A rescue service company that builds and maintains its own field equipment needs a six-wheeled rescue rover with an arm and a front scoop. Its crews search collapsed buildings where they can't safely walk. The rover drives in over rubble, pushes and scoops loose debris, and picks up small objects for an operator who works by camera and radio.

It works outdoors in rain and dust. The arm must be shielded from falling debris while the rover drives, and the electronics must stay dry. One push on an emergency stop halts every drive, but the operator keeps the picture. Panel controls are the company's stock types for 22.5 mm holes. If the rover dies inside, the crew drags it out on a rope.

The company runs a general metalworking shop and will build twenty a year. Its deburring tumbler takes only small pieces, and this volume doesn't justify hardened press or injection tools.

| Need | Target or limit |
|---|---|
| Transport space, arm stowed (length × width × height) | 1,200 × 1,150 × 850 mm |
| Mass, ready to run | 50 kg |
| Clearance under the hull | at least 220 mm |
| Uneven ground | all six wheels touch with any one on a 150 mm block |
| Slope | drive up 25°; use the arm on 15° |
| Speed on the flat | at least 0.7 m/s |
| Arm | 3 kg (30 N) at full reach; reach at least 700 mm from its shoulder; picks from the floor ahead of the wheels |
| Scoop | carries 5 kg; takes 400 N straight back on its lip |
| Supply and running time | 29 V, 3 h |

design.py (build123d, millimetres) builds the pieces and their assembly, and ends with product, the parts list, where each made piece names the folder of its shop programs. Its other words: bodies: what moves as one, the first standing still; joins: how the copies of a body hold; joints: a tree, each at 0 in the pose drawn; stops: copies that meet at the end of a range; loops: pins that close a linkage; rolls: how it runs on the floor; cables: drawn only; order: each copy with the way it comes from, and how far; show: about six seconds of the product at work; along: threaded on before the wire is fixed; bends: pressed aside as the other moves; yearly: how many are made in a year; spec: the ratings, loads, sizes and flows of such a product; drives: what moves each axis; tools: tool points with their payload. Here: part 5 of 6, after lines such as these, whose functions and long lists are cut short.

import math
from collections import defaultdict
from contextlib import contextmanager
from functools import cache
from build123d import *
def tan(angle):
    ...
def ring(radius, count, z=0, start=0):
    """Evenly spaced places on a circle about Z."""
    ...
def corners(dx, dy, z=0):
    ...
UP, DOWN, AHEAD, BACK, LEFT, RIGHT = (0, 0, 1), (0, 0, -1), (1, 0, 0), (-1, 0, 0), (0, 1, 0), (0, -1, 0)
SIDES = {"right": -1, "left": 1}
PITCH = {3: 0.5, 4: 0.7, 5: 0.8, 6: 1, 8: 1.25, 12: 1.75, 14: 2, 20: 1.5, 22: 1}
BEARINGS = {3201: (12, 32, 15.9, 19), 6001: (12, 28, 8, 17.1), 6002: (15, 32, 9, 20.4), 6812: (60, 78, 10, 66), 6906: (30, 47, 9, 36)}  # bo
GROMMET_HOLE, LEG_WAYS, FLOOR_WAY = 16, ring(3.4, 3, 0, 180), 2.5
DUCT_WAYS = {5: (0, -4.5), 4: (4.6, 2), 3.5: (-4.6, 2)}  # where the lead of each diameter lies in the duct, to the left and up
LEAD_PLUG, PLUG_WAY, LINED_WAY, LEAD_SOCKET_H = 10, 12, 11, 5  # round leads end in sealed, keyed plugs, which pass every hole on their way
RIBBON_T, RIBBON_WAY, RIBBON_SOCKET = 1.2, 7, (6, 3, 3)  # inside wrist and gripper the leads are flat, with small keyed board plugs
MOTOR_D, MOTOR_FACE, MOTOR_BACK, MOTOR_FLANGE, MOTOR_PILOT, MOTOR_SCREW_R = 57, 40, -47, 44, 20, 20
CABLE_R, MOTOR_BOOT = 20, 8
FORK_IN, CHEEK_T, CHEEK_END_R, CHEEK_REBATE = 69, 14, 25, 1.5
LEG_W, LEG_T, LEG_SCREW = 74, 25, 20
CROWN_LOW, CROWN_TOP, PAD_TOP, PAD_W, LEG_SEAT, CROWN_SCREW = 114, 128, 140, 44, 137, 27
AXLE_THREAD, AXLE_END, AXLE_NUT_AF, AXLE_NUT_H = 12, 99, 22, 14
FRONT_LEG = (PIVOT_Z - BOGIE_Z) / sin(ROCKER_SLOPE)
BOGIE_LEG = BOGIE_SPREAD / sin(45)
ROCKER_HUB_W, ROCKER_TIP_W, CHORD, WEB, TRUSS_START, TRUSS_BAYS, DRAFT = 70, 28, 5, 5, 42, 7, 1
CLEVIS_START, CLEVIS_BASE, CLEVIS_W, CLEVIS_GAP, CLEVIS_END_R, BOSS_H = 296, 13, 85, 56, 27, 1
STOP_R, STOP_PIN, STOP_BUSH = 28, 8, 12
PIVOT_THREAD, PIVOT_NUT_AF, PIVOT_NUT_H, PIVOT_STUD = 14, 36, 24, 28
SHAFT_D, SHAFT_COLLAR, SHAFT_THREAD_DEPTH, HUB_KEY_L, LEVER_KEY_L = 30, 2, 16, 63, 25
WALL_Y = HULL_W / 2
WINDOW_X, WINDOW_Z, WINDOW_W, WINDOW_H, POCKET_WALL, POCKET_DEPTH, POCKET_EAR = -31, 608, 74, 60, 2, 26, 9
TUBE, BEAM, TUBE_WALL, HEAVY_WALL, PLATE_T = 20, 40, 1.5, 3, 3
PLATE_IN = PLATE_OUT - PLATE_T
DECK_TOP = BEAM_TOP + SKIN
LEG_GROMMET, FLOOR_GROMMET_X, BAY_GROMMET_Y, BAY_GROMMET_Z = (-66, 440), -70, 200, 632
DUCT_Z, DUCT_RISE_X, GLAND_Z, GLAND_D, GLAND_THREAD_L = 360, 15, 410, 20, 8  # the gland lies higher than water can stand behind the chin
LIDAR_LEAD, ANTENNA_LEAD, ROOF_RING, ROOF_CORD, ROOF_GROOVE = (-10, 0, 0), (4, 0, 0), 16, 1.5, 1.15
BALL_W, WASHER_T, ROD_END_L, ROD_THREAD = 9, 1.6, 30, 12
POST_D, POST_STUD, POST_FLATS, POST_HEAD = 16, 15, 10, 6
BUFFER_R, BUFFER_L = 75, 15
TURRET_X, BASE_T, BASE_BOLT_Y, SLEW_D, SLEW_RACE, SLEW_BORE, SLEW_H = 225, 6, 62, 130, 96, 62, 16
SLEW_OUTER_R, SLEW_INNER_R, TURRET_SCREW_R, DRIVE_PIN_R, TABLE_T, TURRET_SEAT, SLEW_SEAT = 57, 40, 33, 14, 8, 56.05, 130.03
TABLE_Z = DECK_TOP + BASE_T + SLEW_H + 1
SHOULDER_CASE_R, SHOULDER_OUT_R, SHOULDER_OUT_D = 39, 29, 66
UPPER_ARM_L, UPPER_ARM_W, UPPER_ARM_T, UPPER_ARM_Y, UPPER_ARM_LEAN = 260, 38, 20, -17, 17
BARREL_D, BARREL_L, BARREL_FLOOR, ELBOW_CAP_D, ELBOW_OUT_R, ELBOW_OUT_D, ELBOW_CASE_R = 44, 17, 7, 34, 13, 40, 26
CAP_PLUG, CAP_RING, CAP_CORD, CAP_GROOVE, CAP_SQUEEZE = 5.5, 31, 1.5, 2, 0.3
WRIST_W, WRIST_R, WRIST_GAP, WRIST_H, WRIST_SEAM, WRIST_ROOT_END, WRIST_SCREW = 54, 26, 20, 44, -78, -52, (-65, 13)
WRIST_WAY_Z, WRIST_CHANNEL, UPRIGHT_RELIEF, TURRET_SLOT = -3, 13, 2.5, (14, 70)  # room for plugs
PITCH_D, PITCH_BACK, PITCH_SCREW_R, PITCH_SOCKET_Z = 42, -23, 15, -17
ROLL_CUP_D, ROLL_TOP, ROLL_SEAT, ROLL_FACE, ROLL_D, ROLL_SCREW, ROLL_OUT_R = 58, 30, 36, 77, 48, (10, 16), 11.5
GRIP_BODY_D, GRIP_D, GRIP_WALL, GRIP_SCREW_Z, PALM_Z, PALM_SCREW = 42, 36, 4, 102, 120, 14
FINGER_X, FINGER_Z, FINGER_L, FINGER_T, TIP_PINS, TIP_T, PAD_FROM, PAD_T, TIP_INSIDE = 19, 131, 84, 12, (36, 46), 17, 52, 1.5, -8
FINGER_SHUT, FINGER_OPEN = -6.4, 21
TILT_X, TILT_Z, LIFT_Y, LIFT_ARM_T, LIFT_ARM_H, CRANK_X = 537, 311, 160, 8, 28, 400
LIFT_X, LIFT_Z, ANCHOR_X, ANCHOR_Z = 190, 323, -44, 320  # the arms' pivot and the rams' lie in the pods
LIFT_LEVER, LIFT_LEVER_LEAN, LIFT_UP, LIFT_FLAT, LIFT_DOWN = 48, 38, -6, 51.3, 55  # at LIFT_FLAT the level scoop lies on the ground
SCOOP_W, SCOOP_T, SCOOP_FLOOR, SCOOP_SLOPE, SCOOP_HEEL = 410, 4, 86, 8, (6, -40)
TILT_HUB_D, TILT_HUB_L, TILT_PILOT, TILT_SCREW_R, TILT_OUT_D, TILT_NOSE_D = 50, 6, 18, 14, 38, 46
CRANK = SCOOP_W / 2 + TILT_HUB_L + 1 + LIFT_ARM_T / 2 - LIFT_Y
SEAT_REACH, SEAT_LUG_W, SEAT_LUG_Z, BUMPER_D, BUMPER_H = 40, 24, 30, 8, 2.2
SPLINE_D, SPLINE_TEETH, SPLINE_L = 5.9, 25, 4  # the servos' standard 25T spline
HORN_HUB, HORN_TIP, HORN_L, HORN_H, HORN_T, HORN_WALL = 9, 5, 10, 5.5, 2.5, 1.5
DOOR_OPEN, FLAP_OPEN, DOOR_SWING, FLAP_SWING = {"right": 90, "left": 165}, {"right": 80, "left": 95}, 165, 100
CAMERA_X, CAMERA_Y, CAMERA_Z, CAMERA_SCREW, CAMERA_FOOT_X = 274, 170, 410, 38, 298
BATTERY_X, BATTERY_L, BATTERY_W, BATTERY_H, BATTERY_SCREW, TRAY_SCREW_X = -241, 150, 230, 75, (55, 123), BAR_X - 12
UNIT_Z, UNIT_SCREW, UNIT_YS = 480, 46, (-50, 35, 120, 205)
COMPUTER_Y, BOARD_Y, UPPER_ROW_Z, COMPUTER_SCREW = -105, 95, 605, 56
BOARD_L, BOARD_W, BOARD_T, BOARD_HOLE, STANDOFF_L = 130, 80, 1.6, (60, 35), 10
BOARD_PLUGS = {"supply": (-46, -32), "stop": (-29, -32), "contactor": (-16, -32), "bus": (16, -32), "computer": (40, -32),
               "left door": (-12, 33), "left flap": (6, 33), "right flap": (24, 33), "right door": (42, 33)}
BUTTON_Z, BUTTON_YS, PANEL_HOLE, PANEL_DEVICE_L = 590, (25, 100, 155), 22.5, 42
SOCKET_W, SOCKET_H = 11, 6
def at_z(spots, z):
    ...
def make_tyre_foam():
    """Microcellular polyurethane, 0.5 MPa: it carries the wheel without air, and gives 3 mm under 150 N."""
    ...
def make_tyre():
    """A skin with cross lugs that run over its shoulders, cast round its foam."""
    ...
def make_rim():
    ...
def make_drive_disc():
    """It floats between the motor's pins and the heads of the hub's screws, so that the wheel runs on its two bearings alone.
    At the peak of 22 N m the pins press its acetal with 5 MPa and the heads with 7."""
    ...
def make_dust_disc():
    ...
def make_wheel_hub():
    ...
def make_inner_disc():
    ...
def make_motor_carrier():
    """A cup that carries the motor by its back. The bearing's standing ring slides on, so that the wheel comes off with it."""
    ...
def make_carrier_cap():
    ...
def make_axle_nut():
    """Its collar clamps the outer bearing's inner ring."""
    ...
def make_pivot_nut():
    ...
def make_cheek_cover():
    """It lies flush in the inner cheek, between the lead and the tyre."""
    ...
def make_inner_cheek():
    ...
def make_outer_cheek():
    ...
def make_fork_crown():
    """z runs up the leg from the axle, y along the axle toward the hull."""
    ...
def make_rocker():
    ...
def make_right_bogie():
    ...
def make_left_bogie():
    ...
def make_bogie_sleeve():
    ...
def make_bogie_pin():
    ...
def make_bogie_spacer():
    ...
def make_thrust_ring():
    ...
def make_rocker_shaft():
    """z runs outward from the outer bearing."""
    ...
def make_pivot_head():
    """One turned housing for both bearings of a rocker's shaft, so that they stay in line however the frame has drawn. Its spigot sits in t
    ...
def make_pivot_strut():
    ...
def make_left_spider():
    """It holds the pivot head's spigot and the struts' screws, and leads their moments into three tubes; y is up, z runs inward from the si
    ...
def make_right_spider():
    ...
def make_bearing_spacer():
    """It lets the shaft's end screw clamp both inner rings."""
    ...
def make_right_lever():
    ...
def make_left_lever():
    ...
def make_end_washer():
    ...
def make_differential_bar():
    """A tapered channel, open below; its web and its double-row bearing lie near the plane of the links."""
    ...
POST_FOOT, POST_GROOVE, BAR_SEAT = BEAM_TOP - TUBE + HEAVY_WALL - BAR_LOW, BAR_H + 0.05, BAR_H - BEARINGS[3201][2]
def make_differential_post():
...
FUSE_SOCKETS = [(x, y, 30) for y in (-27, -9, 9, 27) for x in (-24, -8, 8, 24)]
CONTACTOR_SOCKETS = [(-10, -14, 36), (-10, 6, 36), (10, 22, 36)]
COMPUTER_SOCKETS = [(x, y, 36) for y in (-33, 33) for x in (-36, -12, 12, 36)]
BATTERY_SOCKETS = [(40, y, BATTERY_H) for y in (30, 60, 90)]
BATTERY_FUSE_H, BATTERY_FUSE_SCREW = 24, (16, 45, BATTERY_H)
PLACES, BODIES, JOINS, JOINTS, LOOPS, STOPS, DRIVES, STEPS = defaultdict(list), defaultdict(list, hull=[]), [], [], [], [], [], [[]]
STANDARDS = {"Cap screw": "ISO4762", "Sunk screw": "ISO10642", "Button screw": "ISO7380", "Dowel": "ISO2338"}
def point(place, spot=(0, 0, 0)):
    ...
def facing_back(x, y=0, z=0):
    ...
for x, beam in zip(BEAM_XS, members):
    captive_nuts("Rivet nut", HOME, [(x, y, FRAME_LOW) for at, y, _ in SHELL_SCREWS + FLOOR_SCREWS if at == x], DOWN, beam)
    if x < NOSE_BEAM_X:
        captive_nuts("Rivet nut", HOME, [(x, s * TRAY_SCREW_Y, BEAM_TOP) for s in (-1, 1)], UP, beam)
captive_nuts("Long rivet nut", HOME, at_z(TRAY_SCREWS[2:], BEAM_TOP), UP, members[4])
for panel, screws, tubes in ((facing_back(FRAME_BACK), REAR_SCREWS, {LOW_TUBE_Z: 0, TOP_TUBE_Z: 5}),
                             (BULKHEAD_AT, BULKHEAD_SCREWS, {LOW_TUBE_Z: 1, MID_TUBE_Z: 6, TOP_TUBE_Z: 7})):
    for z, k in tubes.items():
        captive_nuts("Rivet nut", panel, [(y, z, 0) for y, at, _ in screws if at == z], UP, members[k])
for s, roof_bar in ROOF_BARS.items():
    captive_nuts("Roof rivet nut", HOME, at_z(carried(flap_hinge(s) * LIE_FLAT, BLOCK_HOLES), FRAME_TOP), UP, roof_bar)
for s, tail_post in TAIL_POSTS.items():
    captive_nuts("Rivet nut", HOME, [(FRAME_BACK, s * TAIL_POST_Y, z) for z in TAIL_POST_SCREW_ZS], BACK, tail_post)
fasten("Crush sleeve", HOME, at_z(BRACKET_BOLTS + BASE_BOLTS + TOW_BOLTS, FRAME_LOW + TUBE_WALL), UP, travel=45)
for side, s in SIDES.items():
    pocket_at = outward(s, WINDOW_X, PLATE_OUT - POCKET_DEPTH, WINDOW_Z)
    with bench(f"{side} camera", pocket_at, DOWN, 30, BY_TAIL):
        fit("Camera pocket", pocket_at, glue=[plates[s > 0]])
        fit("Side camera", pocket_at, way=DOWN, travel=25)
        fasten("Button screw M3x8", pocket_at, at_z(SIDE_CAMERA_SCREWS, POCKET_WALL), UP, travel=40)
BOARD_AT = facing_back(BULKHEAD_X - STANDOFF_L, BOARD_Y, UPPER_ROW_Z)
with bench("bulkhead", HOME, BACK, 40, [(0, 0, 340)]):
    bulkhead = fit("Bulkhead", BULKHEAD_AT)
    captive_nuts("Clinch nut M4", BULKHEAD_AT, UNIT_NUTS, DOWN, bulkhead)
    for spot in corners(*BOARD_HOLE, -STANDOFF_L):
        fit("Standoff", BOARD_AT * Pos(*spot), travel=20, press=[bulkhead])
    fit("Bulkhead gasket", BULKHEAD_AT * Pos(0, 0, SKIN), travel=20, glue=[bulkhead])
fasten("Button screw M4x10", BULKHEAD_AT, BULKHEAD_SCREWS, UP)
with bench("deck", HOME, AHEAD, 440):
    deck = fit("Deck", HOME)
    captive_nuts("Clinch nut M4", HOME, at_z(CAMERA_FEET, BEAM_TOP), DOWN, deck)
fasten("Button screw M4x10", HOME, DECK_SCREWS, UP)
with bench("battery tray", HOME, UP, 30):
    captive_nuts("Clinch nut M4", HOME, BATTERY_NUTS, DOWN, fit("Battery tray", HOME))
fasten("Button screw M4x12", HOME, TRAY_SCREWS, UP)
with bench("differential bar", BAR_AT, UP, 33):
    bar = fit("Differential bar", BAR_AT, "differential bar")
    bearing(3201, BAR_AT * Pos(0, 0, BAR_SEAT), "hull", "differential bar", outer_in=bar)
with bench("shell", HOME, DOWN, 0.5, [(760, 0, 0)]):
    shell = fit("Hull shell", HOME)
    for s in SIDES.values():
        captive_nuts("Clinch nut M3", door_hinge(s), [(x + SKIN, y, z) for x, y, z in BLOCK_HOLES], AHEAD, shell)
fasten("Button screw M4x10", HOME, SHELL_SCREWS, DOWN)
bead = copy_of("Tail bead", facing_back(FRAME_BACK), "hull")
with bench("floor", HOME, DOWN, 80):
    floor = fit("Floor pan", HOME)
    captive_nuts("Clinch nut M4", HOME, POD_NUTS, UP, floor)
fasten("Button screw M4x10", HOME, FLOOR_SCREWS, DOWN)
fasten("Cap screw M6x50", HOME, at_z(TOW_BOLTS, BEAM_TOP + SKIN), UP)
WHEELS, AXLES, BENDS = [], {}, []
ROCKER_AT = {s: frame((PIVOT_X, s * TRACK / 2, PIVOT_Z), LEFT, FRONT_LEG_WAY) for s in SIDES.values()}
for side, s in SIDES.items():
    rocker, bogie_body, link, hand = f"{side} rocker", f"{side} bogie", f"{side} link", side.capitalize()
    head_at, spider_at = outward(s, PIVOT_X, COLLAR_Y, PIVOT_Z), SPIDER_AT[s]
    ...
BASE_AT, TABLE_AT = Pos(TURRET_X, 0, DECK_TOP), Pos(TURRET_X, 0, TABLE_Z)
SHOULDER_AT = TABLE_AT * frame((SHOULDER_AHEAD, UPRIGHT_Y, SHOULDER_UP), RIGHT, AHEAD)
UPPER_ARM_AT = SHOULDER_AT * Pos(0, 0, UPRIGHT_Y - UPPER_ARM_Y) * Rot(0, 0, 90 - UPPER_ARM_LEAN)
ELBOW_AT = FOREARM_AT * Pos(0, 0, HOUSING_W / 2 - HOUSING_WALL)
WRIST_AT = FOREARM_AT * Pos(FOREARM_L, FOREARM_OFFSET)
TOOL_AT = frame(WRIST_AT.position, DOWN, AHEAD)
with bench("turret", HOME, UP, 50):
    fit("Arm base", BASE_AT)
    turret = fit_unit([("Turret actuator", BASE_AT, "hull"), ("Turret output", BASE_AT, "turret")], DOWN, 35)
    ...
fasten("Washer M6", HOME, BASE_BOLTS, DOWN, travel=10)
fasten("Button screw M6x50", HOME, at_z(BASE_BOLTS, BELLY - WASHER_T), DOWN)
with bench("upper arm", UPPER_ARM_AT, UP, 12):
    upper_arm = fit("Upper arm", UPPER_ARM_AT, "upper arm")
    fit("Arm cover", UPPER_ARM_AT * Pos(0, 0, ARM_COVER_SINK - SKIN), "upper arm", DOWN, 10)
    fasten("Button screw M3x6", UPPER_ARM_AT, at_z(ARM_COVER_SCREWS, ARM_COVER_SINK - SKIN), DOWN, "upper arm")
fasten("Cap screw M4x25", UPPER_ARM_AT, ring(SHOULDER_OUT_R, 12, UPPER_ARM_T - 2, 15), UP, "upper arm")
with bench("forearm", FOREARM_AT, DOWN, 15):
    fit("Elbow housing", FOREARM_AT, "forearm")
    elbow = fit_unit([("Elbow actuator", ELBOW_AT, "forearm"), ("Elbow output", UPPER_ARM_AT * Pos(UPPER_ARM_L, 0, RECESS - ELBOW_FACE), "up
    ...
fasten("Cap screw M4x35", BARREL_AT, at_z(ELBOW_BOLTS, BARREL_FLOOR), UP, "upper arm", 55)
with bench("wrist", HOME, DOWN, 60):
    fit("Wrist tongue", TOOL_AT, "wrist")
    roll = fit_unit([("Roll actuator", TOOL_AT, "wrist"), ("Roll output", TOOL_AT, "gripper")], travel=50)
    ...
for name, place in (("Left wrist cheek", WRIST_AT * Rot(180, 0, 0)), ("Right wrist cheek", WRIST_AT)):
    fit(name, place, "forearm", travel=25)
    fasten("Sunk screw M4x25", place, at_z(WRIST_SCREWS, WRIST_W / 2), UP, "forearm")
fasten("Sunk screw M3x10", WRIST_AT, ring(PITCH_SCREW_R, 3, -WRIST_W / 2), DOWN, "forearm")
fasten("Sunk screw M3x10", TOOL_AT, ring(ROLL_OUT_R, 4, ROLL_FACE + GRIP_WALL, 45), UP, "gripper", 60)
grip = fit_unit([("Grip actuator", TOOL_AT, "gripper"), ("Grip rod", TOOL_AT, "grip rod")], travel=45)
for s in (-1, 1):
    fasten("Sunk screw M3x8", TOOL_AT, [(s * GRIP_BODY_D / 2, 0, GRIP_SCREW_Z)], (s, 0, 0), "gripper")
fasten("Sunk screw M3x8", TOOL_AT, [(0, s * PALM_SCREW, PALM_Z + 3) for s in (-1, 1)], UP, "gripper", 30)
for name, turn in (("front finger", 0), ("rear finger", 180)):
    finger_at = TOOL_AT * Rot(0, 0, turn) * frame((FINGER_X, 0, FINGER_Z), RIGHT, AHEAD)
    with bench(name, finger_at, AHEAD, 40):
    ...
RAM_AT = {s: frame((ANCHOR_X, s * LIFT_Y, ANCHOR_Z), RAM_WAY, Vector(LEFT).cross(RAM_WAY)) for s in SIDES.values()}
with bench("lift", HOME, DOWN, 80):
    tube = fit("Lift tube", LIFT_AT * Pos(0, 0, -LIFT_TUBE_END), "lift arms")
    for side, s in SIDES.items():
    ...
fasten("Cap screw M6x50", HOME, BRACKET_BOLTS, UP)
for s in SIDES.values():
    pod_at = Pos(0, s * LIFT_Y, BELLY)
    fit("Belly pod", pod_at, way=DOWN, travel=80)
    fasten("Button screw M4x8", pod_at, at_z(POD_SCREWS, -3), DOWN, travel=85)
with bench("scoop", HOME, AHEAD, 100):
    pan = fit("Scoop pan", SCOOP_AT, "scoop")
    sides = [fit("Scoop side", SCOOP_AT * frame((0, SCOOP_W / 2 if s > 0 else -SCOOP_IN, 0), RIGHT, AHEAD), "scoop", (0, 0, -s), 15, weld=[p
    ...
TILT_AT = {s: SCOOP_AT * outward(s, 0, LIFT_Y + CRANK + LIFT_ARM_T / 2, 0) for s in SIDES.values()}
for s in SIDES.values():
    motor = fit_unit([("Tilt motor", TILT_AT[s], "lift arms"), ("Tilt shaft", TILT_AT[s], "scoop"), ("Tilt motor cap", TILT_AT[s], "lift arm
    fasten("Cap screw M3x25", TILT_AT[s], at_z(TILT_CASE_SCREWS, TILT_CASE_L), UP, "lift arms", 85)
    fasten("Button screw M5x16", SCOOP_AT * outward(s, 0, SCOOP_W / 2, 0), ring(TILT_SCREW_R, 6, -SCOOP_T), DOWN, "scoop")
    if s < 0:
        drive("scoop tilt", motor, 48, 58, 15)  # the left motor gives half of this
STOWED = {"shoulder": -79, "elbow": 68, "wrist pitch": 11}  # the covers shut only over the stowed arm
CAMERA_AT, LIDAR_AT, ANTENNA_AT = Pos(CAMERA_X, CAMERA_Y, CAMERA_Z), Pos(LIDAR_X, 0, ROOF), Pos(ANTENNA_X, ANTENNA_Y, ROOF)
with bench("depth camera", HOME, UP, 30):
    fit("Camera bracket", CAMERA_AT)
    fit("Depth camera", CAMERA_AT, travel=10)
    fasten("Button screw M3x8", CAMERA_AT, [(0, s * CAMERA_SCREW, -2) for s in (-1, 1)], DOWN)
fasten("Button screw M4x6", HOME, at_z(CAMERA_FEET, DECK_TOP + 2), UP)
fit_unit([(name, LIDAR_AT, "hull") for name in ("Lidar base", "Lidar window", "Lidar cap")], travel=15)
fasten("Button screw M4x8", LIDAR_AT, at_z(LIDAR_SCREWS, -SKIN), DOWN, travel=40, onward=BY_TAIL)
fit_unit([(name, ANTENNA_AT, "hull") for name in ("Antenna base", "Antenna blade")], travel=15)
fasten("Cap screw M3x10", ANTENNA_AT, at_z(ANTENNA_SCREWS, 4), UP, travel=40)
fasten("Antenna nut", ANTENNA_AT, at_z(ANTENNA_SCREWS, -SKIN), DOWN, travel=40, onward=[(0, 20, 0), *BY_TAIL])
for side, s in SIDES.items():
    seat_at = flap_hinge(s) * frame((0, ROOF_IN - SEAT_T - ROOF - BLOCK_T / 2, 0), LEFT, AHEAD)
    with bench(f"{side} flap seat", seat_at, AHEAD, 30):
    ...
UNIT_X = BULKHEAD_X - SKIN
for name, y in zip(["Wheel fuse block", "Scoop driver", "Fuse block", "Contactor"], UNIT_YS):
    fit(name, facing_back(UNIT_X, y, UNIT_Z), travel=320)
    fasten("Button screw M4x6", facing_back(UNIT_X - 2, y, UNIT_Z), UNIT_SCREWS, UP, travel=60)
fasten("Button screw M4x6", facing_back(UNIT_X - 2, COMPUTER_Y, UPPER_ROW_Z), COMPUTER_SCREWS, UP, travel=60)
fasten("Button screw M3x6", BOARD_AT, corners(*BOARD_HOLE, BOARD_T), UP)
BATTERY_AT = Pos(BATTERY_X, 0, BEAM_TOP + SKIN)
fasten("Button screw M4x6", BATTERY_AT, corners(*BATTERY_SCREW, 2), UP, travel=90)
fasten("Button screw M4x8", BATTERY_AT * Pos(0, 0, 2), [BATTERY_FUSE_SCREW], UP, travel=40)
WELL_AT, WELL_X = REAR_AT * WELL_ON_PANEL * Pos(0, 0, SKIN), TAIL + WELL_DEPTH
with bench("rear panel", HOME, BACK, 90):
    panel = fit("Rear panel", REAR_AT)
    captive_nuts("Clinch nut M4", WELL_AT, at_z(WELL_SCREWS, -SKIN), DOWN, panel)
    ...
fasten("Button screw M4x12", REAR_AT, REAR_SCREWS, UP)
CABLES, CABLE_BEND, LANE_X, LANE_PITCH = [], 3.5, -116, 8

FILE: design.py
def cable(d, *runs, finish="black rubber"):
    """Each run is a body and the corners that it carries; corners are rounded, and from run to run the cable hangs free."""
    through = []
    for body, *spots in runs:
        spots = [Vector(*spot) for spot in spots]
        ways = [(b - a).normalized() for a, b in zip(spots, spots[1:])]
        marks = [(spots[0], ways[0])]
        for spot, before, after in zip(spots[1:], ways, ways[1:]):
            reach = CABLE_BEND * d * tan(before.get_angle(after) / 2)
            marks += [(spot - before * reach, before), (spot + after * reach, after)]
        through += [[body, list(spot), list(way)] for spot, way in [*marks, (spots[-1], ways[-1])]]
    CABLES.append({"d": d, "finish": finish, "through": through})


def into(socket, lane):
    """The last two corners before a socket on the bulkhead; cables cross behind it in lanes."""
    return [(LANE_X - lane * LANE_PITCH, *socket[1:]), socket]


def out_of(socket, lane):
    return into(socket, lane)[::-1]


def mouths(y, z, sockets):
    return carried(facing_back(UNIT_X, y, z) * Pos(0, 0, SOCKET_H), sockets)


WHEEL_WAYS, SCOOP_WAYS, FUSE_WAYS, CONTACTS = (mouths(y, UNIT_Z, sockets)
                                               for y, sockets in zip(UNIT_YS, (WHEEL_SOCKETS, SCOOP_SOCKETS, FUSE_SOCKETS, CONTACTOR_SOCKETS)))
PORTS = mouths(COMPUTER_Y, UPPER_ROW_Z, COMPUTER_SOCKETS)
PLUGS = {name: point(BOARD_AT, (*spot, BOARD_T)) for name, spot in BOARD_PLUGS.items()}
CHARGE, PLUS, MINUS = carried(BATTERY_AT * Pos(0, 0, SOCKET_H), [*at_z(BATTERY_SOCKETS[:2], BATTERY_H + BATTERY_FUSE_H), BATTERY_SOCKETS[2]])
STOP_BACK, SWITCH_BACK, CHARGE_BACK = (facing_back(WELL_X + PANEL_DEVICE_L, y, BUTTON_Z) for y in BUTTON_YS)


def from_panel(back, aside=0):
    return carried(back, [(aside, 0, 0), (aside, 0, -45)])


def above(socket):
    return [(*socket[:2], socket[2] + 50), socket]


cable(7, ("hull", *from_panel(SWITCH_BACK, 5), *above(PLUS)), finish="red rubber")
cable(7, ("hull", *from_panel(SWITCH_BACK, -5), *into(FUSE_WAYS[12], 5)), finish="red rubber")
cable(7, ("hull", *above(MINUS)[::-1], *into(FUSE_WAYS[13], 1)))
cable(5, ("hull", *from_panel(CHARGE_BACK), *above(CHARGE)))
for way, contact, lane in zip((4, 8), CONTACTS, (1, 1)):
    cable(7, ("hull", *out_of(FUSE_WAYS[way], lane), *into(contact, lane)), finish="red rubber")
for way, sockets, lane in zip((15, 10), (WHEEL_WAYS, SCOOP_WAYS), (3, 0)):
    cable(10 if sockets is WHEEL_WAYS else 7, ("hull", *out_of(FUSE_WAYS[way], lane), *into(sockets[-1], lane)))
for d, start, end, lane in ((4, FUSE_WAYS[14], PORTS[0], 5), (4, FUSE_WAYS[9], PLUGS["supply"], 4), (3, FUSE_WAYS[5], PLUGS["bus"], 3),
                            (3, CONTACTS[2], PLUGS["contactor"], 2), (3, PORTS[1], PLUGS["computer"], 1)):
    cable(d, ("hull", *out_of(start, lane), *into(end, lane)))
cable(3, ("hull", *from_panel(STOP_BACK), *into(PLUGS["stop"], 6)))

# Sensors and covers
cable(4, ("hull", *carried(LIDAR_AT, [Vector(LIDAR_LEAD) - (0, 0, z) for z in (LEAD_SOCKET_H, 24)]), *into(PORTS[4], 1)))
cable(3, ("hull", *carried(ANTENNA_AT, [Vector(ANTENNA_LEAD) - (0, 0, z) for z in (LEAD_SOCKET_H, 30)]), *into(PORTS[7], 2)))
DUCT = [(DUCT_RISE_X, 0, DUCT_Z), (DUCT_RISE_X, 0, GLAND_Z), (-69, 0, GLAND_Z), (-99, 0, GLAND_Z + 26)]


def by_duct(d, x):
    """From x under the deck: through the beam, up through the deck, through the gland, and over the differential bar."""
    y, z = DUCT_WAYS[d]
    return [(x, y, DUCT_Z + z), *[Vector(spot) + (z, y, z) for spot in DUCT]]


cable(4, ("hull", (CAMERA_X - 15, CAMERA_Y, CAMERA_Z + 20), (*CAMERA_LEAD[:2], CAMERA_Z + 20), (*CAMERA_LEAD[:2], DUCT_Z + DUCT_WAYS[4][1]),
          *by_duct(4, CAMERA_LEAD[0]), *into(PORTS[2], 0)))

for (side, s), port in zip(SIDES.items(), (PORTS[6], PORTS[5])):
    y = s * CAMERA_LEAD_Y
    cable(3, ("hull", (WINDOW_X - 17, y, WINDOW_Z), (LANE_X, y, WINDOW_Z), *into(port, 0)))
    door, flap = carried(door_hinge(s), [SERVO_LEAD])[0], carried(flap_hinge(s) * LIE_FLAT, [SERVO_LEAD])[0]
    for cover, first, z in (("door", [door, (door[0], s * (PLATE_IN - 9), door[2]), (110, s * (PLATE_IN - 9), door[2])], -2),
                            ("flap", [flap, (*flap[:2], BAY_GROMMET_Z + 16)], 2)):
        grommet = [(x, s * BAY_GROMMET_Y, BAY_GROMMET_Z + z / 2 * FLOOR_WAY) for x in (10, LANE_X - LANE_PITCH * (3 + z / 2))]
        cable(4, ("hull", *first, *grommet, *into(PLUGS[f"{side} {cover}"], 3 + z / 2)))

# Wheels: up inside the inner cheek and out above the crown, over the bogie's axis, and along the rocker to the hull
for side, s in SIDES.items():
    rocker = f"{side} rocker"
    for k, ((_, axle, body), (dx, dz, _)) in enumerate(zip(AXLES[s], LEG_WAYS)):
        fork = carried(axle, [(0, CABLE_R, MOTOR_BACK - MOTOR_BOOT), (0, CABLE_R, -77.5), (0, PAD_TOP, -77.5)])
        leaving = [(x, y, -s * z) for x, y, z in ((22 - 6 * k, 78 - 6 * k, 39), (-15, 78 - 6 * k, 39))]
        if body == rocker:
            runs = [(rocker, *fork, point(axle, (0, PAD_TOP + 4, -33)), *carried(ROCKER_AT[s], [(0, 270, -s * 21), (16, 130, -s * 32), (16, 78, -s * 39), leaving[1]]))]
        else:
            arch, y = 69 + 6 * k, 32 - 6 * k
            along = [(x, y, -s * z) for x, y, z in ((FRONT_LEG, 0, arch), (FRONT_LEG - 15, 0, arch), (FRONT_LEG - 75, y, 46), (CLEVIS_START - 8, y, 46),
                                                    (215, y, 26), (80, y, 36))]
            runs = [(body, *fork, point(axle, (0, BOGIE_LEG - 75, -70))), (rocker, *carried(ROCKER_AT[s], along + leaving))]
        x, z = LEG_GROMMET[0] + dx, LEG_GROMMET[1] + dz
        cable(5, *runs, ("hull", (x, s * (WALL_Y + 8), z), (x, s * 252, z), (LANE_X - k * LANE_PITCH, s * 252, z), *into(WHEEL_WAYS[k + 3 * (s > 0)], k)))

# Scoop: down through the pods
for side, s in SIDES.items():
    for k, (socket, y) in enumerate(zip(SCOOP_WAYS[2:4] if s < 0 else SCOOP_WAYS[1::-1], (s * (LIFT_Y - FLOOR_WAY), s * (LIFT_Y + FLOOR_WAY)))):
        down = [*out_of(socket, 3 + k), (LANE_X - (3 + k) * LANE_PITCH, y, socket[2]), (FLOOR_GROMMET_X - 30, y, 435), (FLOOR_GROMMET_X, y, 410)]
        if k:
            motor = point(TILT_AT[s], Vector(TILT_SOCKET) - (LEAD_SOCKET_H, 0, 0))
            edge = TILT_Z + LIFT_ARM_H / 2 + 2.5  # it lies on the arm's upper edge, clear of the guide buttons and of rubble
            arm = [(x, s * (LIFT_Y + aside), z) for x, aside, z in ((LIFT_X, 14, TILT_Z - 6), (LIFT_X + 30, 7, TILT_Z), (LIFT_X + 70, 7, edge), (LIFT_X + 95, 0, edge),
                                                                    (CRANK_X, 0, edge), (CRANK_X, CRANK, edge), (TILT_X - 62, CRANK, edge))]
            pod = [(x, s * (LIFT_Y + 26), z) for x, z in ((-20, 284), (LIFT_X - 50, 294))]
            cable(4, ("hull", *down, (FLOOR_GROMMET_X, y, 284), *pod), ("lift arms", *arm, (TILT_X - 62, *motor[1:]), motor))
        else:
            cable(4, ("hull", *down, (FLOOR_GROMMET_X, y, 299), (-50, y, 297)),
                  (f"{side} ram", *carried(RAM_AT[s], [Vector(RAM_SOCKET) - (0, 0, z) for z in (18, LEAD_SOCKET_H)])))

# Arm: under the deck, and through the hollow shafts
cable(3.5, ("hull", *carried(BASE_AT, [Vector(TURRET_SOCKET) - (0, y, 0) for y in (LEAD_SOCKET_H, 45)]), (TURRET_X - 25, -73, DUCT_Z + DUCT_WAYS[3.5][1]),
            *by_duct(3.5, TURRET_X - 25), *into(FUSE_WAYS[3], 0)))
SHOULDER_REAR, ELBOW_REAR = SHOULDER_AT * Pos(0, 0, SHOULDER_BACK), ELBOW_AT * Pos(0, 0, ELBOW_BACK)
SHOULDER_IN, SHOULDER_ON = ([(x, y, -LEAD_SOCKET_H), (x, y, -24)] for x, y, _ in SHOULDER_SOCKETS)
ELBOW_IN, ELBOW_ON = ([ring(r, 1, z, angle)[0] for r in (ELBOW_D / 2 + LEAD_SOCKET_H, 64)] for angle, z in ELBOW_SOCKETS)
cable(5, ("hull", *out_of(FUSE_WAYS[2], 1), *by_duct(5, TURRET_X)[::-1], (TURRET_X, 0, DECK_TOP)),
      ("turret", (TURRET_X, 0, TABLE_Z), (TURRET_X, 0, TABLE_Z + 38), (TURRET_X, 100, TABLE_Z + 38), *carried(SHOULDER_REAR, SHOULDER_IN[::-1])))
GROOVE = UPPER_ARM_T - 8
cable(5, ("turret", *carried(SHOULDER_REAR, SHOULDER_ON)), ("turret", *carried(SHOULDER_REAR, [(10, -7, -24), (2, -2, 0)])),
      ("upper arm", *carried(UPPER_ARM_AT, [(0, 0, -20), (0, 0, GROOVE), (UPPER_ARM_L, 0, GROOVE), (UPPER_ARM_L, 0, -20)])),
      ("forearm", *carried(ELBOW_REAR, [(0, 0, 12), (0, 0, -12), (*ELBOW_IN[1][:2], -12)]), *carried(ELBOW_AT, ELBOW_IN[::-1])))
cable(3.5, ("forearm", *carried(ELBOW_AT, ELBOW_ON),
            *carried(WRIST_AT, [(WRIST_SEAM + 4, 0, WRIST_WAY_Z), (WRIST_SEAM + 20, 0, PITCH_SOCKET_Z), Vector(PITCH_SOCKET) - (LEAD_SOCKET_H, 0, 0)])))
cable(RIBBON_T, ("wrist", *carried(TOOL_AT, [(0, 0, PITCH_D / 2), (0, 0, ROLL_SEAT - RIBBON_SOCKET[2])])))  # from the pitch unit's slip ring
cable(RIBBON_T, ("gripper", *carried(TOOL_AT, [(0, 0, ROLL_FACE + 2), (0, 0, GRIP_BACK - 2), (*GRIP_SOCKET[:2], GRIP_BACK - 2),
                                               Vector(GRIP_SOCKET) - (0, 0, RIBBON_SOCKET[2])])))  # from the roll unit's

# ---------------------------------------------------------------- materials, finishes and bought parts
SHEET, BAR, STRONG, SECTION, NYLON = "aluminium 5052-H32", "aluminium 6061-T6", "aluminium 7075-T6", "aluminium 6063-T6", "PA12"
ORANGE, GREY, DARK, BLACK, PALE, RED, BLUE = "#d48a2a paint", "#8e9092 paint", "#46484c paint", "#18191c paint", "#b9bbbd paint", "#b5423c anodised aluminium", "#3f5890 anodised aluminium"
# Fits, seats, threads and the faces of clamped joints are masked for coating
MADE = [
    (SHEET, ORANGE, "Hull shell, Floor pan, Rear panel"),
    (SHEET, DARK, "Side plate, Bulkhead, Arm cover, Flap seat"),
    (SHEET, BLACK, "Deck"),
    (SHEET, GREY, "Dust disc, Cheek cover, Scoop pan, Scoop side"),
    (SHEET, PALE, "Right lift arm, Left lift arm, Right lift bracket, Left lift bracket, Camera bracket"),
    (SHEET, "aluminium", "Battery tray, End washer, Tow eye"),
    (SECTION, DARK, "Floor beam, Cross tube, Roof bar, Corner stub, Nose rail, Brace, Tail post"),
    (SECTION, "aluminium", "Crush sleeve"),
    (SECTION, "polished aluminium", "Forearm tube"),
    ("aluminium A356", GREY, "Rocker"),
    (BAR, GREY, "Right bogie, Left bogie, Fork crown, Inner cheek, Outer cheek, Inner disc, Right wrist cheek, Left wrist cheek"),
    (BAR, DARK, "Differential beam, Diagonal, Right spider, Left spider, Pivot head, Pivot strut, Turntable, Upper arm, Elbow housing"),
    (BAR, BLACK, "Arm base"),
    (BAR, PALE, "Lift tube"),
    (BAR, RED, "Axle nut, Pivot nut"),
    (BAR, BLUE, "Palm"),
    (STRONG, BLUE, "Finger link"),
    (BAR, "#46484c anodised aluminium", "Bearing spacer"),
    (BAR, "polished aluminium", "Elbow barrel, Forearm collar, Wrist root"),
    (BAR, "aluminium", "Motor carrier, Bogie sleeve, Bogie spacer, Thrust ring, Shoulder upright, Wrist tongue, Gripper body, Tilt hub"),
    (BAR, "aluminium", "Door leaf, Flap leaf, Driven door leaf, Driven flap leaf"),
    (STRONG, "aluminium", "Wheel hub, Carrier cap, Bogie pin, Differential post, Differential bar, Right lever, Left lever"),
    (STRONG, "#46484c anodised aluminium", "Rocker shaft"),
    ("stainless steel 303", "stainless steel", "Lift pin, Ram pin, Lift axle, Hinge pin"),
    ("wear steel 450 HB", "zinc steel", "Scoop lip"),
    ("phosphor bronze", "bronze", "Lift bush"),
    ("brass C360", "brass", "Elbow cap"),
    (NYLON, "#86c85a plastic", "Rim"),
    (NYLON, "#8e9092 plastic", "Belly pod, Camera pocket"),
    (NYLON, "#c4c4c0 plastic", "Guide button"),
    (NYLON, "#46484c plastic", "Elbow cover"),
    (NYLON, "#3f5890 plastic", "Fingertip"),
    (NYLON, "black plastic", "Hinge block, Switch well"),
    ("acetal (POM)", "black plastic", "Drive disc"),
    ("PC", "clear", "Nose door, Roof flap"),
    ("rubber NR", "black rubber", "Tyre"),
    ("foam", "black foam", "Tyre foam, Side seal, Rear gasket"),
    ("rubber EPDM", "black rubber", "Bulkhead gasket, Link seal, Window plug"),
    ("PET", "black plastic", "Scoop mat"),
    ("rubber NR", "#3f5890 rubber", "Finger pad"),
    ("FR4", "green plastic", "Control board"),
]
PIECES = {name: {"folder": name.lower().replace(" ", "_"), "material": material, "finish": finish} for material, finish, names in MADE
          for name in names.split(", ")}


def threads(d, spots, out, depth, male=False):
    return [{"male": male, "d": d, "pitch": PITCH[d], "from": list(Vector(spot)), "to": list(Vector(spot) - Vector(out) * depth)} for spot in spots]


AXLE_STUD = AXLE_END - FORK_IN - BEARINGS[6001][2]
PIECES["Wheel hub"]["threads"] = threads(AXLE_THREAD, [(0, 0, AXLE_END)], UP, AXLE_STUD, True)
PIECES["Carrier cap"]["threads"] = threads(AXLE_THREAD, [(0, 0, -AXLE_END)], DOWN, AXLE_STUD + 1, True)
PIECES["Differential post"]["threads"] = threads(8, [(0, 0, POST_FOOT - POST_STUD)], DOWN, POST_STUD - 1.4, True)
PIECES["Axle nut"]["threads"] = threads(AXLE_THREAD, [(0, 0, AXLE_NUT_H)], UP, AXLE_NUT_H + CHEEK_T - BEARINGS[6001][2] + 0.5)
PIECES["Pivot nut"]["threads"] = threads(PIVOT_THREAD, [(0, 0, PIVOT_NUT_H)], UP, PIVOT_NUT_H)
PIECES["Rocker shaft"]["threads"] = threads(PIVOT_THREAD, [(0, 0, SHAFT_COLLAR + ROCKER_HUB_W + PIVOT_STUD)], UP, PIVOT_STUD - 2, True)
PIECES["Bogie pin"]["threads"] = [t for s in (-1, 1) for t in threads(PIVOT_THREAD, [(0, 0, s * (CLEVIS_W / 2 + PIVOT_STUD))], (0, 0, s), PIVOT_STUD - 2.5,
        True)]


def unit(name, *parts):
    """A bought unit; each part is (piece, finish, grams) and perhaps its threads."""
    for piece, finish, grams, *tapped in parts:
        PIECES[piece] = {"bought": name, "finish": finish, "grams": grams, **({"threads": tapped[0]} if tapped else {})}


for name in PLACES:
    kind, _, size = name.rpartition(" ")
    if kind in STANDARDS:
        PIECES[name] = {"bought": f"{STANDARDS[kind]} {size}"}
    elif kind in ("Inner ring", "Outer ring") and size not in ("3201", "6812", "6906"):
        PIECES[name] = {"bought": f"BEARING {size}"}
    elif kind == "Clinch nut":
        PIECES[name] = {"bought": f"CLINCH {size}"}
    elif kind == "Key":
        unit(f"parallel key DIN 6885 A {size}", (name, "steel", round(0.0075 * math.prod(map(int, size.split("x"))))))
    elif kind == "Hard dowel":
        d, length = map(int, size.split("x"))
        unit(f"hardened steel dowel pin ISO 8734 {size}", (name, "steel", round(0.0062 * d * d * length, 1)))
for name, standard in (("Lock nut", "ISO7040 M8"), ("Thin nut", "ISO4035 M6"), ("Antenna nut", "ISO10511 M3"), ("Cap ring", f"ORING {CAP_RING}x{CAP_CORD}"),
                       ("Roof ring", f"ORING {ROOF_RING}x{ROOF_CORD}"), ("Flap bumper", f"FOOT {BUMPER_D}x{BUMPER_H}"), ("Axle clip", "DIN6799 8"),
                       ("Washer M6", "ISO7089 M6"), ("Pin clip", "DIN6799 6"), ("Post clip", "DIN6799 10"),
                       ("Standoff", f"STANDOFF M3x{STANDOFF_L}"), ("Tie rod", f"ROD M6x{TIE_ROD_L}")):
    PIECES[name] = {"bought": standard}
STEEL, CASE = "steel", "#2a2b2e paint"
JOINT_UNIT = "24-48 V brushless strain wave actuator 100:1 with brake, absolute encoders and CAN driver"
unit("sealed ball bearing 6812-2RS 60x78x10", ("Inner ring 6812", STEEL, 43), ("Outer ring 6812", STEEL, 60))
unit("sealed ball bearing 6906-2RS 30x47x9", ("Inner ring 6906", STEEL, 17), ("Outer ring 6906", STEEL, 28))
unit("rod end ISO 12240-4 K M6 female", ("Rod end", STEEL, 21, threads(6, [(ROD_END_L, 0, 0)], AHEAD, ROD_THREAD + 2)), ("Rod end ball", STEEL, 5))
unit("sealed double-row angular contact ball bearing 3201-2RS 12x32x15.9", ("Inner ring 3201", STEEL, 18), ("Outer ring 3201", STEEL, 40))
for name, d, wall, head in (("Rivet nut", 4, TUBE_WALL, "countersunk"), ("Long rivet nut", 4, HEAVY_WALL, "countersunk"),
                            ("Roof rivet nut", 3, TUBE_WALL, "flat")):
    unit(f"steel blind rivet nut M{d}, {head} head, grip {wall}", (name, "zinc steel", d / 4, threads(d, [(0, 0, -wall - RIVET_BODY)], DOWN, 5)))
    PIECES[name]["set"] = True
for name, length in (("Buffer", BUFFER_L), ("Stop bush", LEG_T + 6)):
    unit(f"polyurethane buffer sleeve 95 Shore A for a pin of {STOP_PIN}, {STOP_BUSH}x{length}", (name, "black rubber", length / 14))
    PIECES[name]["material"] = "TPU"
unit("oil-impregnated sintered bronze bush ISO 2795 8x12x8", ("Ram bush", "bronze", 3.5))
unit("rubber cable grommet for a 20 mm hole", ("Grommet", "black rubber", 1))
unit("one-way duckbill drain grommet for a 16 mm hole", ("Drain valve", "black rubber", 1))
unit("split nylon cable gland M20x1.5 IP66, with face seal and a slit insert for three cables of 3.5 to 5",
     ("Bulkhead gland", "black plastic", 12, threads(GLAND_D, [(0, 0, 0)], UP, GLAND_THREAD_L, True)))
unit("nylon gland nut M20x1.5", ("Gland nut", "black plastic", 2, threads(GLAND_D, [(0, 0, 5)], UP, 5)))
unit("polyurethane adhesive sealant, 30 ml", ("Tail bead", "black rubber", 34))
PIECES["Tail bead"]["material"] = "rubber"
unit("split strain relief grommet for three cables of 5 in a 16 mm hole", ("Leg grommet", "black rubber", 1))
unit("split strain relief grommet for two cables of 4 in a 16 mm hole", ("Floor grommet", "black rubber", 1))
unit("split rubber grommet sleeve for an 11 mm hole", ("Split grommet", "black rubber", 0.3))
unit("nylon snap-in cable bush for a 20 mm hole, 22 long", ("Duct bush", "black plastic", 2))
PIECES["Duct bush"]["material"] = "PA6"
for name in ("Grommet", "Leg grommet", "Floor grommet", "Split grommet", "Drain valve"):
    PIECES[name]["material"] = "rubber EPDM"
unit("sealed brushless outrunner gear motor 24-48 V 100 W, 57 mm, planetary 36:1, 11 N m at 76 rpm, with holding brake, encoder, CAN driver and moulded-in lead",
     ("Wheel motor", CASE, 470, threads(4, ring(MOTOR_SCREW_R, 4, MOTOR_BACK, 45), DOWN, 10)), ("Wheel motor shaft", STEEL, 90))
unit(f"hollow-shaft {JOINT_UNIT}, 60 W 15 N m", ("Turret actuator", CASE, 320, threads(3, ring(TURRET_SCREW_R, 6, 0, 30), UP, 6)),
     ("Turret output", STEEL, 110))
unit("aluminium slewing ring bearing 62x130x17", ("Slewing ring", "aluminium", 240),
     ("Slewing race", "aluminium", 180, threads(5, ring(SLEW_INNER_R, 4, SLEW_H + 1, 45), UP, SLEW_H)))
unit(f"hollow-shaft {JOINT_UNIT}, size 20, 150 W 42 N m", ("Shoulder actuator", "#55575b paint", 1000),
     ("Shoulder output", STEEL, 260, threads(4, ring(SHOULDER_OUT_R, 12, SHOULDER_FACE, 15), UP, 11)))
unit(f"hollow-shaft {JOINT_UNIT}, size 17, 100 W 26 N m", ("Elbow actuator", CASE, 640, threads(3, ring(ELBOW_CASE_R, 6), UP, 9)),
     ("Elbow output", STEEL, 110, threads(4, ring(ELBOW_OUT_R, 8, ELBOW_FACE), UP, 11)))
unit(f"{JOINT_UNIT}, size 11, 20 W 8 N m, keyed barrel, with a four-way slip ring of 3 A from case to barrel",
     ("Pitch actuator", CASE, 140, threads(3, ring(PITCH_SCREW_R, 3, PITCH_BACK), DOWN, 8)),
     ("Pitch barrel", CASE, 110, [t for out in PITCH_OUTS for t in threads(3, [Vector(out) * PITCH_D / 2], out, 7)]))
unit("flat 24-48 V brushless strain wave actuator 100:1 with power-off brake, encoder, slip ring and CAN driver, size 8, 10 W 3 N m",
     ("Roll actuator", CASE, 180, threads(3, corners(*ROLL_SCREW, ROLL_SEAT), DOWN, 8)),
     ("Roll output", STEEL, 45, threads(3, ring(ROLL_OUT_R, 4, ROLL_FACE, 45), UP, 8)))
unit("self-locking lead screw linear actuator 24-48 V 8 W 600 N, stroke 10, with encoder and CAN driver",
     ("Grip actuator", CASE, 110, threads(3, [(0, s * PALM_SCREW, PALM_Z) for s in (-1, 1)], UP, 7) + [t
             for s in (-1, 1) for t in threads(3, [(s * GRIP_D / 2, 0, GRIP_SCREW_Z)], (s, 0, 0), 7)]), ("Grip rod", STEEL, 18))
unit("sealed self-locking inline lead screw linear actuator 24 V 40 W 1500 N, holding 3000 N, stroke 46, with limit switches and encoder",
     ("Lift actuator", PALE, 580), ("Lift rod", STEEL, 90))
unit("sealed NEMA 17 stepper gear motor 24 V 1.7 A 0.42 N m, flat size 17 strain wave 100:1 with crossed roller bearing, 24 N m, "
     "brake holding 40 N m at the output, multi-turn absolute encoder", ("Tilt motor", PALE, 520), ("Tilt motor cap", "#55523a paint", 110),
     ("Tilt shaft", STEEL, 85, threads(5, ring(TILT_SCREW_R, 6, TILT_FACE), DOWN, 10)))
unit("waterproof wing servo 5 V 3 W, 13 mm thin, steel spur gears, 180 degrees, stall 1.1 N m, 25T spline", ("Cover servo", "black plastic", 36),
     ("Servo shaft", STEEL, 3, threads(3, [(0, 0, SPLINE_L)], UP, 6)))
unit(f"aluminium servo horn 25T, one arm of {HORN_L} mm", ("Servo horn", "aluminium", 1))
unit("360 degree lidar 9-36 V 8 W", ("Lidar base", PALE, 110, threads(4, LIDAR_SCREWS, DOWN, 8)), ("Lidar window", "#2f4478 plastic", 170),
     ("Lidar cap", "#d6d6d2 paint", 70))
unit("low-profile radio antenna 2.4 GHz", ("Antenna base", "#3a3b3d plastic", 45), ("Antenna blade", "#dfe3e6 plastic", 15))
unit("USB camera 5 V 1 W", ("Side camera", "#3a3b3d plastic", 25, threads(3, SIDE_CAMERA_SCREWS, UP, 8)))
unit("stereo depth camera USB 5 V 3 W", ("Depth camera", CASE, 120, threads(3, [(0, s * CAMERA_SCREW, 0) for s in (-1, 1)], DOWN, 8)))
unit("sealed fuse block 48 V 60 A with six ways of 10 A, return bar and CAN pass-through", ("Wheel fuse block", "black plastic", 110))
unit("battery terminal fuse holder 58 V with fuses of 70 A and 10 A", ("Battery fuse", "black plastic", 60))
unit("motor driver 18-36 V for two steppers (2 A, brake outputs) and two DC motors (3 A), CAN", ("Scoop driver", CASE, 110))
unit("sealed fuse block 48 V 80 A with switched and unswitched ways, return bar and CAN pass-through", ("Fuse block", "black plastic", 130))
unit("DC contactor 80 A, coil 9-36 V 3 W", ("Contactor", "#3a3b3d plastic", 150))
unit("fanless embedded computer with radio and inertial sensor 9-36 V 20 W", ("Computer", "aluminium", 280))
unit("lithium-ion battery pack 8S 29 V 450 Wh 80 A with protection board and thermistor",
     ("Battery", "#24477f plastic", 2500, threads(4, [BATTERY_FUSE_SCREW], UP, 8)))
PANEL_THREAD = threads(22, [(0, 0, 0)], UP, 14, True)
unit("emergency stop mushroom button, normally closed, 48 V 6 A, IP67", ("Stop button", "red plastic", 45, PANEL_THREAD))
unit("battery isolator switch 48 V 100 A, IP67", ("Main switch", "black plastic", 70, PANEL_THREAD))
unit("charging socket 48 V 10 A with screw cap, IP67", ("Charging socket", STEEL, 30, PANEL_THREAD))
unit("panel nut M22x1", ("Panel nut", "black plastic", 2, threads(22, [(0, 0, 4)], UP, 4)))

GRIP_SHUT, GRIP_OPEN = FINGER_X * tan(FINGER_SHUT), FINGER_X * tan(FINGER_OPEN)
COVERS_SHUT = {f"{side} {cover}": -opened[side] for side in SIDES for cover, opened in (("door", DOOR_OPEN), ("flap", FLAP_OPEN))}
SHOW = [
    {"move": {"right ram": ram_length(LIFT_FLAT) - ram_length(), "scoop tilt": -LIFT_FLAT - SCOOP_SLOPE}, "seconds": 0.9},
    {"move": {"roll": 300}, "seconds": 0.8},
    {"move": {"scoop tilt": -80}, "seconds": 0.3},
    {"move": {"right ram": 0, "scoop tilt": -20, "grip": GRIP_OPEN}, "seconds": 0.8},
    {"move": {"turret": -8, "shoulder": 74, "elbow": -42, "wrist pitch": -32, "wrist roll": 90}, "seconds": 1.1},
    {"move": {"grip": GRIP_SHUT / 2}, "seconds": 0.3},
    {"move": {"turret": 0, "shoulder": -15, "elbow": 15, "wrist pitch": 0, "wrist roll": 0}, "seconds": 1},
    {"move": {"grip": GRIP_OPEN}, "seconds": 0.3},
    {"move": {**STOWED, "grip": 0}, "seconds": 0.9},
    {"move": COVERS_SHUT, "seconds": 0.8},
]

if __name__ == "__main__":
    assembly = Compound(children=[
        *[place * make_side_plate() for place in PLACES["Side plate"]],  # Side plate
        *[place * make_floor_beam() for place in PLACES["Floor beam"]],  # Floor beam
        *[place * make_differential_beam() for place in PLACES["Differential beam"]],  # Differential beam
        *[place * make_cross_tube() for place in PLACES["Cross tube"]],  # Cross tube
        *[place * make_nose_rail() for place in PLACES["Nose rail"]],  # Nose rail
        *[place * make_right_spider() for place in PLACES["Right spider"]],  # Right spider
        *[place * make_diagonal() for place in PLACES["Diagonal"]],  # Diagonal

        *[place * make_corner_stub() for place in PLACES["Corner stub"]],  # Corner stub
        *[place * make_roof_bar() for place in PLACES["Roof bar"]],  # Roof bar
        *[place * make_left_spider() for place in PLACES["Left spider"]],  # Left spider
        *[place * make_crush_sleeve() for place in PLACES["Crush sleeve"]],  # Crush sleeve
        *[place * make_camera_pocket() for place in PLACES["Camera pocket"]],  # Camera pocket
        *[place * make_bulkhead() for place in PLACES["Bulkhead"]],  # Bulkhead
        *[place * make_deck() for place in PLACES["Deck"]],  # Deck
        *[place * make_battery_tray() for place in PLACES["Battery tray"]],  # Battery tray
        *[place * make_differential_post() for place in PLACES["Differential post"]],  # Differential post
        *[place * make_differential_bar() for place in PLACES["Differential bar"]],  # Differential bar
        *[place * make_hull_shell() for place in PLACES["Hull shell"]],  # Hull shell
        *[place * make_floor_pan() for place in PLACES["Floor pan"]],  # Floor pan
        *[place * make_pivot_head() for place in PLACES["Pivot head"]],  # Pivot head
        *[place * make_pivot_strut() for place in PLACES["Pivot strut"]],  # Pivot strut
        *[place * make_bearing_spacer() for place in PLACES["Bearing spacer"]],  # Bearing spacer
        *[place * make_rocker_shaft() for place in PLACES["Rocker shaft"]],  # Rocker shaft
        *[place * make_right_lever() for place in PLACES["Right lever"]],  # Right lever
        *[place * make_end_washer() for place in PLACES["End washer"]],  # End washer
        *[place * make_rocker() for place in PLACES["Rocker"]],  # Rocker
        *[place * make_right_bogie() for place in PLACES["Right bogie"]],  # Right bogie
        *[place * make_bogie_sleeve() for place in PLACES["Bogie sleeve"]],  # Bogie sleeve
        *[place * make_bogie_spacer() for place in PLACES["Bogie spacer"]],  # Bogie spacer
        *[place * make_thrust_ring() for place in PLACES["Thrust ring"]],  # Thrust ring
        *[place * make_bogie_pin() for place in PLACES["Bogie pin"]],  # Bogie pin
        *[place * make_pivot_nut() for place in PLACES["Pivot nut"]],  # Pivot nut
        *[place * make_fork_crown() for place in PLACES["Fork crown"]],  # Fork crown
        *[place * make_inner_cheek() for place in PLACES["Inner cheek"]],  # Inner cheek
        *[place * make_motor_carrier() for place in PLACES["Motor carrier"]],  # Motor carrier
        *[place * make_carrier_cap() for place in PLACES["Carrier cap"]],  # Carrier cap
        *[place * make_rim() for place in PLACES["Rim"]],  # Rim
        *[place * make_wheel_hub() for place in PLACES["Wheel hub"]],  # Wheel hub
        *[place * make_dust_disc() for place in PLACES["Dust disc"]],  # Dust disc
        *[place * make_tyre() for place in PLACES["Tyre"]],  # Tyre
        *[place * make_tyre_foam() for place in PLACES["Tyre foam"]],  # Tyre foam
        *[place * make_drive_disc() for place in PLACES["Drive disc"]],  # Drive disc
        *[place * make_inner_disc() for place in PLACES["Inner disc"]],  # Inner disc
        *[place * make_axle_nut() for place in PLACES["Axle nut"]],  # Axle nut
        *[place * make_outer_cheek() for place in PLACES["Outer cheek"]],  # Outer cheek
        *[place * make_left_lever() for place in PLACES["Left lever"]],  # Left lever
        *[place * make_left_bogie() for place in PLACES["Left bogie"]],  # Left bogie
        *[place * make_right_lift_arm() for place in PLACES["Right lift arm"]],  # Right lift arm
        *[place * make_lift_bush() for place in PLACES["Lift bush"]],  # Lift bush
        *[place * make_lift_pin() for place in PLACES["Lift pin"]],  # Lift pin
        *[place * make_ram_pin() for place in PLACES["Ram pin"]],  # Ram pin
        *[place * make_lift_axle() for place in PLACES["Lift axle"]],  # Lift axle
        *[place * make_lift_tube() for place in PLACES["Lift tube"]],  # Lift tube
        *[place * make_guide_button() for place in PLACES["Guide button"]],  # Guide button
        *[place * make_right_lift_bracket() for place in PLACES["Right lift bracket"]],  # Right lift bracket
        *[place * make_left_lift_bracket() for place in PLACES["Left lift bracket"]],  # Left lift bracket
        *[place * make_belly_pod() for place in PLACES["Belly pod"]],  # Belly pod
        *[place * make_left_lift_arm() for place in PLACES["Left lift arm"]],  # Left lift arm
        *[place * make_scoop_pan() for place in PLACES["Scoop pan"]],  # Scoop pan
        *[place * make_scoop_side() for place in PLACES["Scoop side"]],  # Scoop side
        *[place * make_tilt_hub() for place in PLACES["Tilt hub"]],  # Tilt hub
        *[place * make_scoop_lip() for place in PLACES["Scoop lip"]],  # Scoop lip
        *[place * make_scoop_mat() for place in PLACES["Scoop mat"]],  # Scoop mat
        *[place * make_arm_base() for place in PLACES["Arm base"]],  # Arm base
        *[place * make_turntable() for place in PLACES["Turntable"]],  # Turntable
        *[place * make_shoulder_upright() for place in PLACES["Shoulder upright"]],  # Shoulder upright
        *[place * make_upper_arm() for place in PLACES["Upper arm"]],  # Upper arm
        *[place * make_arm_cover() for place in PLACES["Arm cover"]],  # Arm cover
        *[place * make_elbow_housing() for place in PLACES["Elbow housing"]],  # Elbow housing
        *[place * make_elbow_cover() for place in PLACES["Elbow cover"]],  # Elbow cover
        *[place * make_forearm_collar() for place in PLACES["Forearm collar"]],  # Forearm collar
        *[place * make_forearm_tube() for place in PLACES["Forearm tube"]],  # Forearm tube
        *[place * make_wrist_root() for place in PLACES["Wrist root"]],  # Wrist root
        *[place * make_elbow_barrel() for place in PLACES["Elbow barrel"]],  # Elbow barrel
        *[place * make_elbow_cap() for place in PLACES["Elbow cap"]],  # Elbow cap
        *[place * make_wrist_tongue() for place in PLACES["Wrist tongue"]],  # Wrist tongue
        *[place * make_left_wrist_cheek() for place in PLACES["Left wrist cheek"]],  # Left wrist cheek
        *[place * make_right_wrist_cheek() for place in PLACES["Right wrist cheek"]],  # Right wrist cheek
        *[place * make_gripper_body() for place in PLACES["Gripper body"]],  # Gripper body
        *[place * make_palm() for place in PLACES["Palm"]],  # Palm
        *[place * make_finger_link() for place in PLACES["Finger link"]],  # Finger link
        *[place * make_fingertip() for place in PLACES["Fingertip"]],  # Fingertip
        *[place * make_finger_pad() for place in PLACES["Finger pad"]],  # Finger pad
        *[place * make_camera_bracket() for place in PLACES["Camera bracket"]],  # Camera bracket
        *[place * make_door_leaf() for place in PLACES["Door leaf"]],  # Door leaf
        *[place * make_hinge_pin() for place in PLACES["Hinge pin"]],  # Hinge pin
        *[place * make_hinge_block() for place in PLACES["Hinge block"]],  # Hinge block
        *[place * make_nose_door() for place in PLACES["Nose door"]],  # Nose door
        *[place * make_flap_leaf() for place in PLACES["Flap leaf"]],  # Flap leaf
        *[place * make_roof_flap() for place in PLACES["Roof flap"]],  # Roof flap
        *[place * make_control_board() for place in PLACES["Control board"]],  # Control board
        *[place * make_rear_panel() for place in PLACES["Rear panel"]],  # Rear panel
        *[place * make_rear_gasket() for place in PLACES["Rear gasket"]],  # Rear gasket
        *[place * make_bulkhead_gasket() for place in PLACES["Bulkhead gasket"]],  # Bulkhead gasket
        *[place * make_link_seal() for place in PLACES["Link seal"]],  # Link seal
        *[place * make_side_seal() for place in PLACES["Side seal"]],  # Side seal
        *[place * make_flap_seat() for place in PLACES["Flap seat"]],  # Flap seat
        *[place * make_brace() for place in PLACES["Brace"]],  # Brace
        *[place * make_tail_post() for place in PLACES["Tail post"]],  # Tail post
        *[place * make_tow_eye() for place in PLACES["Tow eye"]],  # Tow eye
        *[place * make_switch_well() for place in PLACES["Switch well"]],  # Switch well
        *[place * make_cheek_cover() for place in PLACES["Cheek cover"]],  # Cheek cover
        *[place * make_window_plug() for place in PLACES["Window plug"]],  # Window plug
        *[place * make_driven_door_leaf() for place in PLACES["Driven door leaf"]],  # Driven door leaf
        *[place * make_driven_flap_leaf() for place in PLACES["Driven flap leaf"]],  # Driven flap leaf
        *[place * make_rivet_nut() for place in PLACES["Rivet nut"]],  # Rivet nut
        *[place * make_long_rivet_nut() for place in PLACES["Long rivet nut"]],  # Long rivet nut
        *[place * make_roof_rivet_nut() for place in PLACES["Roof rivet nut"]],  # Roof rivet nut
        *[place * make_side_camera() for place in PLACES["Side camera"]],  # Side camera
        *[place * make_clinch_nut(4) for place in PLACES["Clinch nut M4"]],  # Clinch nut M4
        *[place * make_standoff() for place in PLACES["Standoff"]],  # Standoff
        *[place * make_grommet() for place in PLACES["Grommet"]],  # Grommet
        *[place * make_duct_bush() for place in PLACES["Duct bush"]],  # Duct bush
        *[place * make_bulkhead_gland() for place in PLACES["Bulkhead gland"]],  # Bulkhead gland
        *[place * make_gland_nut() for place in PLACES["Gland nut"]],  # Gland nut
        *[place * make_drain_valve() for place in PLACES["Drain valve"]],  # Drain valve
        *[place * make_tail_bead() for place in PLACES["Tail bead"]],  # Tail bead
        *[place * make_inner_ring(3201) for place in PLACES["Inner ring 3201"]],  # Inner ring 3201
        *[place * make_outer_ring(3201) for place in PLACES["Outer ring 3201"]],  # Outer ring 3201
        *[place * make_post_clip() for place in PLACES["Post clip"]],  # Post clip
        *[place * make_lock_nut() for place in PLACES["Lock nut"]],  # Lock nut
        *[place * make_clinch_nut(3) for place in PLACES["Clinch nut M3"]],  # Clinch nut M3
        *[place * make_leg_grommet() for place in PLACES["Leg grommet"]],  # Leg grommet
        *[place * make_split_grommet() for place in PLACES["Split grommet"]],  # Split grommet
        *[place * make_floor_grommet() for place in PLACES["Floor grommet"]],  # Floor grommet
        *[place * make_inner_ring(6906) for place in PLACES["Inner ring 6906"]],  # Inner ring 6906
        *[place * make_outer_ring(6906) for place in PLACES["Outer ring 6906"]],  # Outer ring 6906
        *[place * make_dowel(8, 32) for place in PLACES["Hard dowel 8x32"]],  # Hard dowel 8x32
        *[place * make_buffer() for place in PLACES["Buffer"]],  # Buffer
        *[place * make_key(8, 7, 63) for place in PLACES["Key 8x7x63"]],  # Key 8x7x63
        *[place * make_key(8, 7, 25) for place in PLACES["Key 8x7x25"]],  # Key 8x7x25
        *[place * make_key(4, 4, 16) for place in PLACES["Key 4x4x16"]],  # Key 4x4x16
        *[place * make_washer(6) for place in PLACES["Washer M6"]],  # Washer M6
        *[place * make_tie_rod() for place in PLACES["Tie rod"]],  # Tie rod
        *[place * make_thin_nut() for place in PLACES["Thin nut"]],  # Thin nut
        *[place * make_rod_end() for place in PLACES["Rod end"]],  # Rod end
        *[place * make_rod_end_ball() for place in PLACES["Rod end ball"]],  # Rod end ball
        *[place * make_inner_ring(6002) for place in PLACES["Inner ring 6002"]],  # Inner ring 6002
        *[place * make_outer_ring(6002) for place in PLACES["Outer ring 6002"]],  # Outer ring 6002
        *[place * make_stop_bush() for place in PLACES["Stop bush"]],  # Stop bush
        *[place * make_dowel(8, 80) for place in PLACES["Hard dowel 8x80"]],  # Hard dowel 8x80
        *[place * make_wheel_motor() for place in PLACES["Wheel motor"]],  # Wheel motor
        *[place * make_wheel_motor_shaft() for place in PLACES["Wheel motor shaft"]],  # Wheel motor shaft
        *[place * make_inner_ring(6812) for place in PLACES["Inner ring 6812"]],  # Inner ring 6812
        *[place * make_outer_ring(6812) for place in PLACES["Outer ring 6812"]],  # Outer ring 6812
        *[place * make_inner_ring(6001) for place in PLACES["Inner ring 6001"]],  # Inner ring 6001
        *[place * make_outer_ring(6001) for place in PLACES["Outer ring 6001"]],  # Outer ring 6001
        *[place * make_lift_actuator() for place in PLACES["Lift actuator"]],  # Lift actuator
        *[place * make_lift_rod() for place in PLACES["Lift rod"]],  # Lift rod
        *[place * make_pin_clip() for place in PLACES["Pin clip"]],  # Pin clip
        *[place * make_axle_clip() for place in PLACES["Axle clip"]],  # Axle clip
        *[place * make_ram_bush() for place in PLACES["Ram bush"]],  # Ram bush
        *[place * make_clinch_nut(6) for place in PLACES["Clinch nut M6"]],  # Clinch nut M6
        *[place * make_tilt_motor() for place in PLACES["Tilt motor"]],  # Tilt motor
        *[place * make_tilt_shaft() for place in PLACES["Tilt shaft"]],  # Tilt shaft
        *[place * make_tilt_motor_cap() for place in PLACES["Tilt motor cap"]],  # Tilt motor cap
        *[place * make_turret_actuator() for place in PLACES["Turret actuator"]],  # Turret actuator
        *[place * make_turret_output() for place in PLACES["Turret output"]],  # Turret output
        *[place * make_slewing_ring() for place in PLACES["Slewing ring"]],  # Slewing ring
        *[place * make_slewing_race() for place in PLACES["Slewing race"]],  # Slewing race
        *[place * make_shoulder_actuator() for place in PLACES["Shoulder actuator"]],  # Shoulder actuator
        *[place * make_shoulder_output() for place in PLACES["Shoulder output"]],  # Shoulder output
        *[place * make_elbow_actuator() for place in PLACES["Elbow actuator"]],  # Elbow actuator
        *[place * make_elbow_output() for place in PLACES["Elbow output"]],  # Elbow output
        *[place * make_cap_ring() for place in PLACES["Cap ring"]],  # Cap ring
        *[place * make_roof_ring() for place in PLACES["Roof ring"]],  # Roof ring
        *[place * make_flap_bumper() for place in PLACES["Flap bumper"]],  # Flap bumper
        *[place * make_roll_actuator() for place in PLACES["Roll actuator"]],  # Roll actuator
        *[place * make_roll_output() for place in PLACES["Roll output"]],  # Roll output
        *[place * make_pitch_actuator() for place in PLACES["Pitch actuator"]],  # Pitch actuator
        *[place * make_pitch_barrel() for place in PLACES["Pitch barrel"]],  # Pitch barrel
        *[place * make_grip_actuator() for place in PLACES["Grip actuator"]],  # Grip actuator
        *[place * make_grip_rod() for place in PLACES["Grip rod"]],  # Grip rod
        *[place * make_dowel(3, 10) for place in PLACES["Hard dowel 3x10"]],  # Hard dowel 3x10
        *[place * make_dowel(4, 18) for place in PLACES["Hard dowel 4x18"]],  # Hard dowel 4x18
        *[place * make_depth_camera() for place in PLACES["Depth camera"]],  # Depth camera
